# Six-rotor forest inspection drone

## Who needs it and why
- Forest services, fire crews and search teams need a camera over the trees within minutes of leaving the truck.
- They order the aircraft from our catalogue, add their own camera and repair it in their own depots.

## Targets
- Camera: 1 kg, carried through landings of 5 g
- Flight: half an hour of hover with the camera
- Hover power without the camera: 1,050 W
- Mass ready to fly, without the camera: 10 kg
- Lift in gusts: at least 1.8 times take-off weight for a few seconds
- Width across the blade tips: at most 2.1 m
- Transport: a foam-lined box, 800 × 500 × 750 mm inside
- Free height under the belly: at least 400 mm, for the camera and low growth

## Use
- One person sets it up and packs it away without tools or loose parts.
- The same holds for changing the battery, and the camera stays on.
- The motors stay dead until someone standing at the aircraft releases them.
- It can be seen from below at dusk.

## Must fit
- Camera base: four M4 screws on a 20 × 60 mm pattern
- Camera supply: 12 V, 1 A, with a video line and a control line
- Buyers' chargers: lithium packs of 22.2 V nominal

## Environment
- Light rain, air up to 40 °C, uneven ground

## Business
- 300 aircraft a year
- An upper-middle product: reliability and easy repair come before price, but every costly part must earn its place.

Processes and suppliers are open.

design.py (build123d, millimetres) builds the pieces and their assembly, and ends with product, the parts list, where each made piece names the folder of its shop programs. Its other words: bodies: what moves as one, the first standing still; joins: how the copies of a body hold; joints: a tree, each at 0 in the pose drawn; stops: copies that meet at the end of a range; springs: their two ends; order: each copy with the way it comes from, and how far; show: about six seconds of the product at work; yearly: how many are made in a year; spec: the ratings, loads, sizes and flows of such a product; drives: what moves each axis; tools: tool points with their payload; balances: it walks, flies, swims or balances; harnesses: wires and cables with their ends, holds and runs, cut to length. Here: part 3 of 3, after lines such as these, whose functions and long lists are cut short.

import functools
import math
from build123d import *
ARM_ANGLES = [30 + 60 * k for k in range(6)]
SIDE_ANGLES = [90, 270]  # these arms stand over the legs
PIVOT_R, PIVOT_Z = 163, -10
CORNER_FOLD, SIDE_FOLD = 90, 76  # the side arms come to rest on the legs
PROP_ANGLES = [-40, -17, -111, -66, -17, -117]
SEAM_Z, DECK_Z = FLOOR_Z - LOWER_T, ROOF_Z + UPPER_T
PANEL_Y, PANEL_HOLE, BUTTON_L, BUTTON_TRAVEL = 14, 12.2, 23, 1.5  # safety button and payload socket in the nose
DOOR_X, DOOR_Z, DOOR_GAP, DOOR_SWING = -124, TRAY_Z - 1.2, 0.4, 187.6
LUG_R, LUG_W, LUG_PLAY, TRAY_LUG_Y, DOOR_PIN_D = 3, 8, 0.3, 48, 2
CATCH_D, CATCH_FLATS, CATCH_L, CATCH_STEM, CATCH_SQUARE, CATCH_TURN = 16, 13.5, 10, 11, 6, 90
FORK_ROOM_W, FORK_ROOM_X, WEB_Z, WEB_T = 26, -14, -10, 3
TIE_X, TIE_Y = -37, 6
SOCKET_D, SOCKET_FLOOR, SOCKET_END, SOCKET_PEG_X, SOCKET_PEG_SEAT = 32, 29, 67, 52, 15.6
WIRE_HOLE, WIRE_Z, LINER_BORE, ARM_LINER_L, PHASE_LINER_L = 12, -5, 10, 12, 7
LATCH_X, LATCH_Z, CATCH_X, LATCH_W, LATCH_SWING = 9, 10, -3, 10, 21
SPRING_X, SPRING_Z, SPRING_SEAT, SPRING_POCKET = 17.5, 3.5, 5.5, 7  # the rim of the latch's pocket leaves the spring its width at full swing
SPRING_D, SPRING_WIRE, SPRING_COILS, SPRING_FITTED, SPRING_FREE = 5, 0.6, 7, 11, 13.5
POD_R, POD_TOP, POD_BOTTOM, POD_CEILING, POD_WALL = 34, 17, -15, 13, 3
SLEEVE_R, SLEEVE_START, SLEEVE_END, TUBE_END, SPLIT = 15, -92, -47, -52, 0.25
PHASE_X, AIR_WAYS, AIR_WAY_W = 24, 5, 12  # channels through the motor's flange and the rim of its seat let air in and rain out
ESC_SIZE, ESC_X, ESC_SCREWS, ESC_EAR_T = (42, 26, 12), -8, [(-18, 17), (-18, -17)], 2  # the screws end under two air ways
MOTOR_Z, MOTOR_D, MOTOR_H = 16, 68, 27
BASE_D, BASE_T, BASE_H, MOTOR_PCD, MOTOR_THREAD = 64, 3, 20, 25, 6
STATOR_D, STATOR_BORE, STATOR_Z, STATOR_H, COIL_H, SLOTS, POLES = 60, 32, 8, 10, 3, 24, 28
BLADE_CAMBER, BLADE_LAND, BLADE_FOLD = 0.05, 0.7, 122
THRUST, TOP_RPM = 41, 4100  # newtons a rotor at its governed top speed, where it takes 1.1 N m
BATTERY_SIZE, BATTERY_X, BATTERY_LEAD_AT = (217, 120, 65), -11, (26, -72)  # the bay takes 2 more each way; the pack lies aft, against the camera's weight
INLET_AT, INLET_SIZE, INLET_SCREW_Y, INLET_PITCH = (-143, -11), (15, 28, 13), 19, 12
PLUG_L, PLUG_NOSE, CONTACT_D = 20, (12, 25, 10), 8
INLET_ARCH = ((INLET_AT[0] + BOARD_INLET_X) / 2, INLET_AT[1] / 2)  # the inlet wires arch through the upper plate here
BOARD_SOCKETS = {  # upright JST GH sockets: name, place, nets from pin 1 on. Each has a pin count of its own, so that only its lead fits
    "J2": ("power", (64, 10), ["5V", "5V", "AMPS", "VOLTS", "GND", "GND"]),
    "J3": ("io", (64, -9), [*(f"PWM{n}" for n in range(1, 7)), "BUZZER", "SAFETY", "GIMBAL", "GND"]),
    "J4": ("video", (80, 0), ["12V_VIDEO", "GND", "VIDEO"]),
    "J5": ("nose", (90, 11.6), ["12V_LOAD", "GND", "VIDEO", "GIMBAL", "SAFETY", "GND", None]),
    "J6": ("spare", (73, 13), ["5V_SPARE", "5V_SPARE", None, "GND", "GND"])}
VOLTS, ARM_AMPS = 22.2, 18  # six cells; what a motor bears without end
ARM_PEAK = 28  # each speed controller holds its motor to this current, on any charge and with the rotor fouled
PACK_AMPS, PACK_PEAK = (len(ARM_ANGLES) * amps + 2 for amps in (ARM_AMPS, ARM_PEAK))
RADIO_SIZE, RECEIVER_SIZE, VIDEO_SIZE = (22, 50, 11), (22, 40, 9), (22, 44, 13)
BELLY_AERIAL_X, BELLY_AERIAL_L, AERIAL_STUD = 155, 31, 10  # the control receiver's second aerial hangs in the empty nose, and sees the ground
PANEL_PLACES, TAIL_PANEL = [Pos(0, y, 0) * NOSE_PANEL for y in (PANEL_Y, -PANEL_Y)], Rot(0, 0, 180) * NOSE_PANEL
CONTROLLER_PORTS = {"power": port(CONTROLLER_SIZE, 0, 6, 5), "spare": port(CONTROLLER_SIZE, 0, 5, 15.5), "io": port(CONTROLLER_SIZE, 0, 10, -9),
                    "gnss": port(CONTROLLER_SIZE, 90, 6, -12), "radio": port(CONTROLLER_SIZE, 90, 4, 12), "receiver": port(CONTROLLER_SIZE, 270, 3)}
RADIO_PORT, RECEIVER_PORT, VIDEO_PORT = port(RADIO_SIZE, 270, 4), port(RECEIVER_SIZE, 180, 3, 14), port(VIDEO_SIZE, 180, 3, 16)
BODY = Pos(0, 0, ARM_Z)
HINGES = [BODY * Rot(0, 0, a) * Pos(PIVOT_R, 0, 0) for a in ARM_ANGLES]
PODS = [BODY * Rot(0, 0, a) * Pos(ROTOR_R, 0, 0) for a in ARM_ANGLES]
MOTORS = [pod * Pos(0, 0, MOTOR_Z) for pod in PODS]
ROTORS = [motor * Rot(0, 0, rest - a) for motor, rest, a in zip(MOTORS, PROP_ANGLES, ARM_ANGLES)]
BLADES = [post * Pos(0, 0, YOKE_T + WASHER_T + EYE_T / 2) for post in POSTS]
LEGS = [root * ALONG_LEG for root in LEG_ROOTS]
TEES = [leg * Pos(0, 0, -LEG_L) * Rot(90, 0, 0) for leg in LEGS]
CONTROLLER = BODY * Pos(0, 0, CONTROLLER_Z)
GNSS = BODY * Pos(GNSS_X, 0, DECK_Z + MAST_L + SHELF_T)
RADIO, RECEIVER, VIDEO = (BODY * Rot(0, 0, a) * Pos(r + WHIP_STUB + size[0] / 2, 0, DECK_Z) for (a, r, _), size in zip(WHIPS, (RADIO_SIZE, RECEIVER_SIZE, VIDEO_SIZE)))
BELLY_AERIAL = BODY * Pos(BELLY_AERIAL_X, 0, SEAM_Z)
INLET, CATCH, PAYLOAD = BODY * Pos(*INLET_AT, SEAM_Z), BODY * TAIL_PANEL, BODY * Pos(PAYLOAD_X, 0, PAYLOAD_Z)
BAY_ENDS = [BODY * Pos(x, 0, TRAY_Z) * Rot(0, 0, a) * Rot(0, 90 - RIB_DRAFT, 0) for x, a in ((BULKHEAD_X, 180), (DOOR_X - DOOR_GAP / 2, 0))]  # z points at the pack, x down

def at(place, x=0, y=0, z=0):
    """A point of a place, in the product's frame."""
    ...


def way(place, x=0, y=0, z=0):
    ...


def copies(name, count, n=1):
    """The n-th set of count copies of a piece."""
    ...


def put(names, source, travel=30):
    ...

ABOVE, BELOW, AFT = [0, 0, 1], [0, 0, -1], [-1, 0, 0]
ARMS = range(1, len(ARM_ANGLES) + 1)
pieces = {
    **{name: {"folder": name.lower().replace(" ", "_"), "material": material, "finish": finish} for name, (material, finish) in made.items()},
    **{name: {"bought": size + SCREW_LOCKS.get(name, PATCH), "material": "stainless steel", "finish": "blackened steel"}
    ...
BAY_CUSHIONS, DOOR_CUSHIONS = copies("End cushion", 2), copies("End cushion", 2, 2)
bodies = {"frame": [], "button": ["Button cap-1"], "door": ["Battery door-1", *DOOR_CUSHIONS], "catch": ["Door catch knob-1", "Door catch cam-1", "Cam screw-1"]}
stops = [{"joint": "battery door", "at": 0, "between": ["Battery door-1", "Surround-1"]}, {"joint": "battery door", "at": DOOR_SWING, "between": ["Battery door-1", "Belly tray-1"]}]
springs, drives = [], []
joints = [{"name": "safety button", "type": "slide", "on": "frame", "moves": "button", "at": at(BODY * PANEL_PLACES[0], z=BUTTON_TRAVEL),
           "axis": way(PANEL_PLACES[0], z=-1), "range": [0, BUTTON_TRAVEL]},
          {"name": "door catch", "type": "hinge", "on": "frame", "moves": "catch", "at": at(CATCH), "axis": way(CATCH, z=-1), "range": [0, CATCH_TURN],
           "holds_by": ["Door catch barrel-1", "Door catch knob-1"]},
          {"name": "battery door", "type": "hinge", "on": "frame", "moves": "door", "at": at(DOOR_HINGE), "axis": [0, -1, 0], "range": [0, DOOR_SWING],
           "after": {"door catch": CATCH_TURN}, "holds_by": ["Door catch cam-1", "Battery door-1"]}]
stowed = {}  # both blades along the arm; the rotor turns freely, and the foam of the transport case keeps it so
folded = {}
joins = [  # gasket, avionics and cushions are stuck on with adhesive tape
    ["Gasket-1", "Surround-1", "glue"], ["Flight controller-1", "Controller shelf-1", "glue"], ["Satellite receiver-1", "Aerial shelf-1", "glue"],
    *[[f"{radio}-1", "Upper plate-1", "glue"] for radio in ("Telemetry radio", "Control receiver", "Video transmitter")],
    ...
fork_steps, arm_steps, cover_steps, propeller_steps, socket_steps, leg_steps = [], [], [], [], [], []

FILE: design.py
for n, angle, rest, hinge, rotor in zip(ARMS, ARM_ANGLES, PROP_ANGLES, HINGES, ROTORS):
    def one(name):
        return f"{name}-{n}"

    def two(name):
        return copies(name, 2, n)

    def four(name):
        return copies(name, 4, n)

    blades = copies("Blade CCW" if n % 2 else "Blade CW", 2, (n + 1) // 2)
    outward, sides = way(hinge, x=1), [way(hinge, y=1), way(hinge, y=-1)]
    lower_bearing, upper_bearing = map(list, zip(two("Bearing outer ring"), two("Bearing inner ring")))
    stow = {f"rotor {n}": ((angle + 180 - rest) * (1 if n % 2 else -1) - 90) % 360, f"blade {n}a": 90, f"blade {n}b": -90}
    stowed.update(stow)
    folded[f"fold {n}"] = SIDE_FOLD if angle in SIDE_ANGLES else CORNER_FOLD
    bodies[f"arm {n}"] = [
        *map(one, ["Knuckle", "Latch pin", "Latch spring", "Arm tube", "Motor mount", "Clamp cap", "Speed controller", "Pod cover", "Light board", "Lens", "Motor base", "Stator"]),
        one("Arm cable bush"), one("Phase cable bush"), *two("Controller screw"),
        *two("Pivot screw"), *two("Root peg screw"), *two("Tip peg screw"), *two("Bearing outer ring"), *four("Clamp screw"), *four("Cover screw"), *four("Motor screw")]
    bodies[f"latch {n}"] = [one("Latch")]
    bodies[f"rotor {n}"] = [
        *map(one, ["Motor bell", "Magnet ring", "Motor shaft", "Bearing spacer", "Bearing wave washer", "Shaft clip", "Hub yoke", "Hub plate"]),
        *two("Bearing inner ring"), *two("Hub screw"), *two("Thrust washer"), *two("Blade shim"), *two("Wave washer"), *two("Blade screw")]
    joins += [
        [one("Catch pin"), one("Hinge fork"), "press"], [one("Latch pin"), one("Knuckle"), "press"], *[[bush, one("Hinge fork"), "press"] for bush in two("Pivot bush")],
        [one("Arm tube"), one("Knuckle"), "glue"], [one("Motor mount"), one("Arm tube"), "clamp"], [one("Clamp cap"), one("Arm tube"), "clamp"],
        [one("Arm cable bush"), one("Knuckle"), "glue"], [one("Phase cable bush"), one("Motor mount"), "glue"],
        [one("Light board"), one("Pod cover"), "glue"], [one("Lens"), one("Pod cover"), "glue"],
        [one("Stator"), one("Motor base"), "glue"], [one("Magnet ring"), one("Motor bell"), "glue"], [one("Motor shaft"), one("Motor bell"), "press"],
        *[[ring, one("Motor base"), "press"] for ring in two("Bearing outer ring")], [one("Shaft clip"), one("Motor shaft"), "snap"]]
    joints += [  # the latch holds the open arm only; a hand lowers it, and folded it hangs on its stop by its weight
        {"name": f"fold {n}", "type": "hinge", "on": "frame", "moves": f"arm {n}", "at": at(hinge, z=PIVOT_Z), "axis": sides[0],
         "range": [0, folded[f"fold {n}"]], "after": {**stow, f"latch {n}": LATCH_SWING}, "holds_by": [one("Latch"), one("Catch pin")]},
        {"name": f"latch {n}", "type": "hinge", "on": f"arm {n}", "moves": f"latch {n}", "at": at(hinge, LATCH_X, 0, LATCH_Z), "axis": sides[0], "range": [0, LATCH_SWING]},
        {"name": f"rotor {n}", "type": "hinge", "on": f"arm {n}", "moves": f"rotor {n}", "at": at(rotor, z=BASE_H / 2), "axis": ABOVE if n % 2 else BELOW}]
    for letter, blade, ring_on_top, place in zip("ab", blades, two("Blade shim"), BLADES[2 * n - 2:]):
        bodies[f"blade {n}{letter}"] = [blade]
        joints.append({"name": f"blade {n}{letter}", "type": "hinge", "on": f"rotor {n}", "moves": f"blade {n}{letter}", "at": at(place), "axis": ABOVE if n % 2 else BELOW,
                       "range": [-BLADE_FOLD, BLADE_FOLD], "holds_by": [ring_on_top, blade]})
    stops += [{"joint": f"fold {n}", "at": 0, "between": [one("Knuckle"), one("Hinge fork")]},
              *[{"joint": f"latch {n}", "at": end, "between": [one("Latch"), one(met)]} for end, met in ((0, "Catch pin"), (LATCH_SWING, "Knuckle"))]]
    if angle in SIDE_ANGLES:
        stops.append({"joint": f"fold {n}", "at": SIDE_FOLD, "between": [one("Pod cover"), f"Tee half-{2 * SIDE_ANGLES.index(angle) + 2}"]})
    else:
        stops.append({"joint": f"fold {n}", "at": CORNER_FOLD, "between": [one("Knuckle"), one("Hinge fork")]})
    springs.append({"copy": one("Latch spring"), "from": [f"arm {n}", at(hinge, SPRING_X, 0, SPRING_Z)], "to": [f"latch {n}", at(hinge, SPRING_X, 0, SPRING_Z + SPRING_FITTED)]})
    # 240 KV gives 0.04 N m an ampere: 18 A without end, 28 A at the controller's limit; hover with payload takes 0.54 N m at 2850 rpm
    drives.append({"joint": f"rotor {n}", "by": [one("Stator"), one("Magnet ring")], "rated": 0.7, "peak": 1.1, "speed": TOP_RPM * 6})

    fork_steps += [
        {"group": f"fork {n}", "steps": [{"put": [one("Hinge fork")]}, *[put(bush, side, 8) for bush, side in zip(two("Pivot bush"), sides[::-1])]]},
        put(f"@fork {n}", ABOVE, 50)]
    arm_steps += [
        {"group": f"bell {n}", "steps": [  # balanced with putty once the ring is bonded
            {"put": [one("Motor bell")]}, put(one("Motor shaft"), ABOVE, 35), put(one("Magnet ring"), BELOW)]},
        {"group": f"motor {n}", "steps": [
            {"put": [one("Motor base")]}, put(lower_bearing, BELOW), put(one("Bearing spacer"), ABOVE), put(upper_bearing, ABOVE), put(one("Stator"), ABOVE),
            put(one("Bearing wave washer"), ABOVE), put(f"@bell {n}", ABOVE, 35), put(one("Shaft clip"), way(rotor, x=-1), 40)]},
        {"group": f"pod {n}", "steps": [
            {"put": [one("Motor mount")]}, put(one("Phase cable bush"), BELOW), put(f"@motor {n}", ABOVE), put(four("Motor screw"), BELOW),
            put(one("Speed controller"), BELOW), put(two("Controller screw"), BELOW)]},
        {"group": f"boom {n}", "steps": [
            {"put": [one("Knuckle")]}, put(one("Latch spring"), ABOVE), put(one("Latch"), ABOVE), put(one("Latch pin"), sides[0], 40),
            put(one("Arm cable bush"), outward, 55), put(one("Arm tube"), outward, 50),
            *[put(peg, side) for peg, side in zip(two("Root peg screw"), sides)], put(f"@pod {n}", ABOVE), put(one("Clamp cap"), BELOW), put(four("Clamp screw"), BELOW),
            *[put(peg, side) for peg, side in zip(two("Tip peg screw"), (ABOVE, BELOW))]]},
        put(f"@boom {n}", outward, 40), *[put(screw, side, 20) for screw, side in zip(two("Pivot screw"), sides)], put(one("Catch pin"), sides[angle % 180 > 90], 40)]
    cover_steps += [
        {"group": f"cover {n}", "steps": [{"put": [one("Pod cover")]}, put(one("Lens"), ABOVE, 70), put(one("Light board"), ABOVE, 70)]},
        put(f"@cover {n}", BELOW, 50), put(four("Cover screw"), BELOW)]
    propeller_steps += [
        {"group": f"propeller {n}", "steps": [
            {"put": [one("Hub yoke")]}, put(two("Thrust washer"), ABOVE), put(blades, ABOVE), put(two("Blade shim"), ABOVE), put(two("Wave washer"), ABOVE),
            put(one("Hub plate"), ABOVE), put(two("Blade screw"), ABOVE)]},
        put(f"@propeller {n}", ABOVE), put(two("Hub screw"), ABOVE)]  # two screws beside the pilot carry the torque, so neither sense undoes them

for n, (leg, tee) in enumerate(zip(LEGS, TEES), 1):
    halves, feet = copies("Tee half", 2, n), copies("Skid foot", 2, n)
    joins += [[*halves, "glue"], *[[half, f"{tube}-{n}", "glue"] for half in halves for tube in ("Leg tube", "Skid")], *[[foot, f"Skid-{n}", "press"] for foot in feet]]
    socket_steps += [
        {"group": f"leg root {n}", "steps": [
            {"put": [f"Leg socket-{n}"]}, put(f"Leg spigot-{n}", way(leg, z=-1), 40), put(f"Cross bolt-{n}", way(leg, x=1), 45), put(f"Cross nut-{n}", way(leg, x=-1))]},
        put(f"@leg root {n}", BELOW), put(copies("Leg bolt", 4, n), BELOW)]
    leg_steps += [
        {"group": f"leg {n}", "steps": [
            {"put": [halves[1]]}, put([f"Skid-{n}", f"Leg tube-{n}"], way(tee, z=1)), put(halves[0], way(tee, z=1)), put(copies("Tee screw", 2, n), way(tee, z=-1)),
            put(copies("Tee nut", 2, n), way(tee, z=1)), put(f"Neck bolt-{n}", way(tee, z=-1), 50), put(f"Neck nut-{n}", way(tee, z=1)),
            put(feet[0], way(tee, x=1), 50), put(feet[1], way(tee, x=-1), 50)]},
        put(f"@leg {n}", way(leg, z=-1), 70), put(f"Leg lock washer-{n}", way(leg, y=-1), 12), put(f"Leg lock screw-{n}", way(leg, y=-1), 12)]

DOOR_DOWN = {"aside": {copy: [0, 0, DOOR_Z - 2 * LUG_R - SEAM_Z] for copy in bodies["door"]}}  # the door hangs open, below the pack's way
order = [
    {"put": ["Lower plate-1"]}, put(copies("Tray nut", 4), ABOVE), *fork_steps, put(copies("Lower screw", 16), BELOW), *socket_steps,
    put(copies("Pillar", 4) + copies("Board spacer", 6) + ["Battery socket-1"], ABOVE), put(copies("Pillar screw", 4) + copies("Spacer screw", 6) + copies("Socket screw", 2), BELOW),
    put("Belly aerial-1", BELOW), put("Aerial nut-1", ABOVE), put(copies("Payload post", 4), BELOW), put(copies("Payload post screw", 4), ABOVE),
    put("Payload plate-1", BELOW), put(copies("Payload plate screw", 4), BELOW), *leg_steps,
    put("Power board-1", ABOVE, 50), put(copies("Board screw", 6), ABOVE), *arm_steps, *cover_steps,
    {"group": "deck", "steps": [
        {"put": ["Upper plate-1"]}, put(copies("Damper", 4) + copies("Aerial post", 3), ABOVE), put(copies("Damper screw", 4) + copies("Aerial post screw", 3), BELOW),
        put("Controller shelf-1", ABOVE, 60), put(copies("Shelf screw", 4), ABOVE), put("Flight controller-1", ABOVE, 60),
        put(["Telemetry radio-1", "Control receiver-1", "Video transmitter-1"], ABOVE)]},
    put("@deck", ABOVE, 100), put(copies("Upper screw", 20) + copies("Canopy post", 4), ABOVE),
    {"group": "surround", "steps": [
        {"put": ["Surround-1"]}, put(["Safety button-1", "Button cap-1"], way(PANEL_PLACES[0], z=1)), put("Payload socket-1", way(PANEL_PLACES[1], z=1)),
        put(copies("Panel nut", 2), way(PANEL_PLACES[0], z=-1)), put(["Door catch barrel-1", "Door catch knob-1"], way(CATCH, z=1)),
        *[put(part, way(CATCH, z=-1)) for part in ("Door catch nut-1", "Door catch cam-1", "Cam screw-1")]]},
    put("@surround", ABOVE, 120), put(copies("Surround screw", 4), ABOVE),
    put("Aerial shelf-1", ABOVE), put(copies("Aerial shelf screw", 3), ABOVE), put("Satellite receiver-1", ABOVE),
    {"group": "door", "steps": [{"put": ["Battery door-1"]}, put(DOOR_CUSHIONS, way(BAY_ENDS[1], z=1))]},
    {"group": "belly", "steps": [
        {"put": ["Belly tray-1"]}, put(BAY_CUSHIONS, AFT, 240), put("@door", AFT), put("Door pin-1", [0, 1, 0]), put("Door pin-2", [0, -1, 0])]},
    put(copies("Battery cushion", 4), BELOW), put("@belly", BELOW, 80), put(copies("Tray screw", 4), BELOW),
    put("Gasket-1", ABOVE, 80), put("Canopy-1", ABOVE, 80), put(copies("Sealing washer", 4), ABOVE), put(copies("Canopy screw", 4), ABOVE), *propeller_steps,
    {**put("Battery-1", AFT, 280), **DOOR_DOWN}, {**put("Battery plug-1", BELOW, 12), **DOOR_DOWN},
]

# Rails
#   PACK, VBAT  22.2 V from the battery: 46 A in hover, 54 A at 12.5 kg with payload. VBAT lies behind the shunt, by whose signal AMPS the flight controller
#               holds the pack to 100 A; in the 5 s that this takes, the speed controllers' own limits hold it to 170 A.
#               The pack's 120 A time-lag fuse carries 170 A for a minute, ahead of the plug (110 A, 300 A peak) and AWG4 silicone wire (121 A).
#               The plug isolates the aircraft: a quarter turn of the tail's wing knob drops the door before it.
#   ARMn        VBAT behind the 30 A time-lag fuse of arm n, on an XT60 (30 A) and AWG13 silicone wire (33 A): 9 A in hover, 28 A at most
#   5V          1.5 A from U1 of the power board: flight controller, and through its current-limited ports the satellite receiver and both radios
#   5V_SPARE    1.5 A from U4, to the flight controller's second input; U1, U2 and U4 each have their own fuse from VBAT
#   12V         from U2: 0.75 A for the video transmitter, 1 A for the payload socket, whose GIMBAL line (S.BUS) steers and triggers the camera
#   LIGHT       5 V 50 mA from each speed controller, for the light of its pod
# Motor n: its 40 A speed controller, by "Phases n"; this gets ARMn and PWMn by "Arm n". It senses the rotor by back-EMF and brakes electrically.
#   It takes PWMn as a speed, 4100 rpm at full throttle, and limits the phase current to 28 A, so a full pack drives the motor no harder than its rating.
# Gyros and barometer lie in the flight controller; position and compass come by "Satellite receiver", current and voltage by "Controller supply".
# Safety button: by "Nose" and "Controller signals" to the input that inhibits all six motor outputs; the pilot's motor stop comes by "Control receiver".
harnesses = []


def board_end(reference, **more):
    return {"board": "Power board-1", "ref": reference, **more}


def wire_end(copy, by, place, point, out, pitch):
    return {"on": copy, "by": by, "at": at(place, *point), "out": way(place, *out), "row": way(place, y=1), "pitch": pitch}


def plug_end(copy, place, pins):
    return {"on": copy, "by": f"JST GH {pins}", "at": at(place), "out": way(place, x=1), "row": way(place, y=1)}


def pair(net, start, end, size, amps):
    return [[net, f"{start}.1", f"{end}.1", f"{size} red silicone", amps], ["GND", f"{start}.2", f"{end}.2", f"{size} black silicone", amps]]


def core(net, start, end, amps):
    """A thin wire: red for a supply, black for ground, white for a signal."""
    colour = "black" if net == "GND" else "red" if net[0].isdigit() else "white"
    size = 26 if amps > 0.8 else 28  # a JST GH contact is rated for 1 A on AWG26
    return [net, start, end, f"AWG{size} {colour} silicone", 0.01 if colour == "white" else amps]


def patch_lead(name, after, start, end, length, points, nets, amps):
    """A pin-to-pin lead with a latching plug at one end or both."""
    harnesses.append({"name": name, "after": after, "ends": {"a": start, "b": end}, "runs": [["a", length, *(at(BODY, *p) for p in points), "b"]],
                      "wires": [core(net, f"a.{pin}", f"b.{pin}", amps) for pin, net in enumerate(nets, 1) if net]})


for n, hinge, pod in zip(ARMS, HINGES, PODS):
    driver, hung, inner, outer = f"Speed controller-{n}", f"Catch pin-{n}", ESC_X - ESC_SIZE[0] / 2, ESC_X + ESC_SIZE[0] / 2
    harnesses += [
        {"name": f"Arm {n}", "after": f"@pod {n}",  # threaded and given its plug on the bench, so that the finished arm plugs in as one spare part
         "ends": {"power": board_end(f"J1{n}", fitted_in_place=True, after=hung), "signal": board_end(f"J2{n}", after=hung),
                  "driver": wire_end(driver, "lead", pod, (inner, 0, 5), (-1, 0, 0), 4)},
         "holds": {"tie": {"tie": f"Hinge fork-{n}", "at": at(hinge, TIE_X, 0, WEB_Z + 3.8), "along": way(hinge, x=1), "after": hung}},
         "runs": [["power", 50, "tie"], {"via": ["signal", 75, "tie"], "cover": "twisted"},
                  {"via": ["tie", 522, at(hinge, 0, 0, WIRE_Z), at(hinge, SOCKET_FLOOR, 0, WIRE_Z), at(pod, SLEEVE_START, 0, 0), "driver"], "cover": "braid"}],
         "wires": [[f"ARM{n}", "power.2", "driver.1", "AWG13 red silicone", ARM_PEAK], ["GND", "power.1", "driver.4", "AWG13 black silicone", ARM_PEAK],
                   core(f"PWM{n}", "signal.1", "driver.2", 0.01), core("GND", "signal.2", "driver.3", 0.01)]},
        {"name": f"Phases {n}", "after": driver,
         "ends": {"motor": wire_end(f"Stator-{n}", "lead", pod, (PHASE_X, 0, MOTOR_Z + STATOR_Z - COIL_H), (0, 0, -1), 3),
                  "driver": wire_end(driver, "solder", pod, (outer, 0, 4), (1, 0, 0), 3.5)},
         "runs": [{"via": ["motor", 23, "driver"], "cover": "braid"}],
         "wires": [[f"{phase}{n}", f"motor.{pin}", f"driver.{pin}", "AWG16 black silicone", ARM_AMPS] for pin, phase in enumerate("UVW", 1)]},
        {"name": f"Light {n}", "after": hung,
         "ends": {"driver": wire_end(driver, "lead", pod, (inner + 8, 0, POD_CEILING - ESC_SIZE[2]), (0, 0, -1), 1.5), "lamp": {"board": f"Light board-{n}", "ref": "J1"}},
         "runs": [["driver", 85, at(pod, -12, 16, -7), at(pod, 8, 18, -6), "lamp"]],
         "wires": pair("+5V", "driver", "lamp", "AWG28", 0.05)}]

harnesses += [
    {"name": "Inlet", "after": "Board screw-1",
     "ends": {"socket": wire_end("Battery socket-1", "solder", INLET, (0, 0, INLET_SIZE[2]), (0, 0, 1), INLET_PITCH), "board": board_end("J1")},
     "runs": [["socket", 96, at(BODY, *INLET_ARCH, 20), "board"]],
     "wires": [["PACK", "socket.2", "board.1", "AWG4 red silicone", PACK_AMPS], ["GND", "socket.1", "board.2", "AWG4 black silicone", PACK_AMPS]]},
    {"name": "Battery lead", "after": "Battery plug-1",
     "ends": {"pack": {**wire_end("Battery-1", "lead", BODY, (BATTERY_X - BATTERY_SIZE[0] / 2, *BATTERY_LEAD_AT), (-0.8, -0.6, 0), 9), "row": ABOVE},
              "plug": wire_end("Battery plug-1", "solder", INLET, (0, 0, -PLUG_L), BELOW, INLET_PITCH)},
     "runs": [["pack", 65, "plug"]],
     "wires": [["PACK", "pack.2", "plug.2", "AWG4 red silicone", PACK_AMPS], ["GND", "pack.1", "plug.1", "AWG4 black silicone", PACK_AMPS]]},
    {"name": "Belly aerial", "after": "Upper screw-1",
     "ends": {"aerial": {"on": "Belly aerial-1", "by": "lead", "at": at(BELLY_AERIAL, z=AERIAL_STUD), "out": ABOVE},
              "receiver": {"on": "Control receiver-1", "by": "U.FL", "at": at(RECEIVER, 0, 14, RECEIVER_SIZE[2]), "out": ABOVE, "exit": way(RECEIVER, y=1)}},
     "runs": [["aerial", 150, at(BODY, 153, -4, 24), at(BODY, 125, -32, 34), at(BODY, 90, -56, 31), "receiver"]],  # up through the nose and over the deck, clear of its cut edges
     "cables": [{"kind": "coax", "d": 1.13, "from": "aerial", "to": "receiver", "amps": 0.01}]},
    {"name": "Nose", "after": "Panel nut-1",  # soldered to the surround on the bench
     "ends": {"board": board_end("J5", after="Surround screw-1"), "socket": wire_end("Payload socket-1", "solder", BODY * PANEL_PLACES[1], (0, 0, -14), (0, 0, -1), 1.8),
              "button": wire_end("Safety button-1", "solder", BODY * PANEL_PLACES[0] * Rot(0, 0, 90), (0, 0, -BUTTON_L), (0, 0, -1), 5)},
     "runs": [["board", 82, at(BODY, 112, 0, 9), "socket"], ["board", 68, at(BODY, 112, 14, 9), "button"]],  # both arch clear of the upper plate
     "wires": [core(net, f"board.{pin}", f"socket.{pin}" if pin < 5 else f"button.{pin - 4}", 1 if pin < 3 else 0.01) for pin, net in enumerate(BOARD_SOCKETS["J5"][2], 1) if net]}]


def controller_end(name, pins):
    return plug_end("Flight controller-1", CONTROLLER * CONTROLLER_PORTS[name][0], pins)


patch_lead("Controller supply", "Upper screw-1", board_end("J2", keyed="label"), controller_end("power", 6), 65, [(58, 7, 28)], BOARD_SOCKETS["J2"][2], 0.4)
patch_lead("Spare supply", "Upper screw-1", board_end("J6"), controller_end("spare", 5), 72, [(64, 16, 28)], BOARD_SOCKETS["J6"][2], 0.4)
patch_lead("Controller signals", "Upper screw-1", board_end("J3"), controller_end("io", 10), 65, [(58, -9, 28)], BOARD_SOCKETS["J3"][2], 0.05)
patch_lead("Video transmitter", "Upper screw-1", board_end("J4"), plug_end("Video transmitter-1", VIDEO * VIDEO_PORT[0], 3), 95, [(72, 14, 22), (52, 40, 30)], BOARD_SOCKETS["J4"][2], 0.35)
patch_lead("Satellite receiver", "Satellite receiver-1", controller_end("gnss", 6), wire_end("Satellite receiver-1", "lead", GNSS, (0, 0, 0), (0, 0, -1), 1), 140, [(24, 42, 38), (55, 32, 36), (88, 10, 31)],
           ["5V", "TX>RX", "RX>TX", "SCL", "SDA", "GND"], 0.1)
patch_lead("Telemetry radio", "Telemetry radio-1", controller_end("radio", 4), {**plug_end("Telemetry radio-1", RADIO * RADIO_PORT[0], 4), "keyed": "label"}, 85, [(-42, 46, 32)],
           ["5V", "TX>RX", "RX>TX", "GND"], 0.1)
patch_lead("Control receiver", "Control receiver-1", controller_end("receiver", 3), plug_end("Control receiver-1", RECEIVER * RECEIVER_PORT[0], 3), 72, [], ["5V", "SBUS", "GND"], 0.06)


def each(joint, value):
    return {joint.format(n): value for n in ARMS}


product = {
    "name": "Six-rotor forest inspection drone",
    "yearly": 300,
    "pieces": pieces, "bodies": bodies, "joins": joins, "joints": joints, "stops": stops, "springs": springs, "drives": drives, "order": order, "harnesses": harnesses,
    "tools": [{"on": "Payload plate-1", "at": at(PAYLOAD), "payload_kg": 1}],
    "balances": True,  # it flies
    "show": [
        {"move": {**stowed, **each("latch {}", LATCH_SWING)}, "seconds": 0.6},
        {"move": folded, "seconds": 0.9},
        {"move": {**each("fold {}", 0), "door catch": CATCH_TURN}, "seconds": 0.9},
        {"move": {**each("latch {}", 0), **each("blade {}a", 0), **each("blade {}b", 0), "battery door": 140}, "seconds": 0.6},
        {"move": {"battery door": 0}, "seconds": 0.5},
        {"move": {"door catch": 0, "safety button": BUTTON_TRAVEL}, "seconds": 0.3},
        {"move": {"safety button": 0}, "light": True, "seconds": 0.2},
        {"move": each("rotor {}", 2160), "seconds": 3, "steady": True}],
    "spec": {"grams": 10000, "volts": VOLTS, "watts": 1050, "run_hours": 0.5,
             "loads": [{"on": "Motor mount-1", "newtons": THRUST, "way": ABOVE, "at": at(MOTORS[0])},
                       {"on": "Payload plate-1", "newtons": 50, "way": BELOW, "at": at(PAYLOAD)}]},  # the camera in a landing of 5 g
}
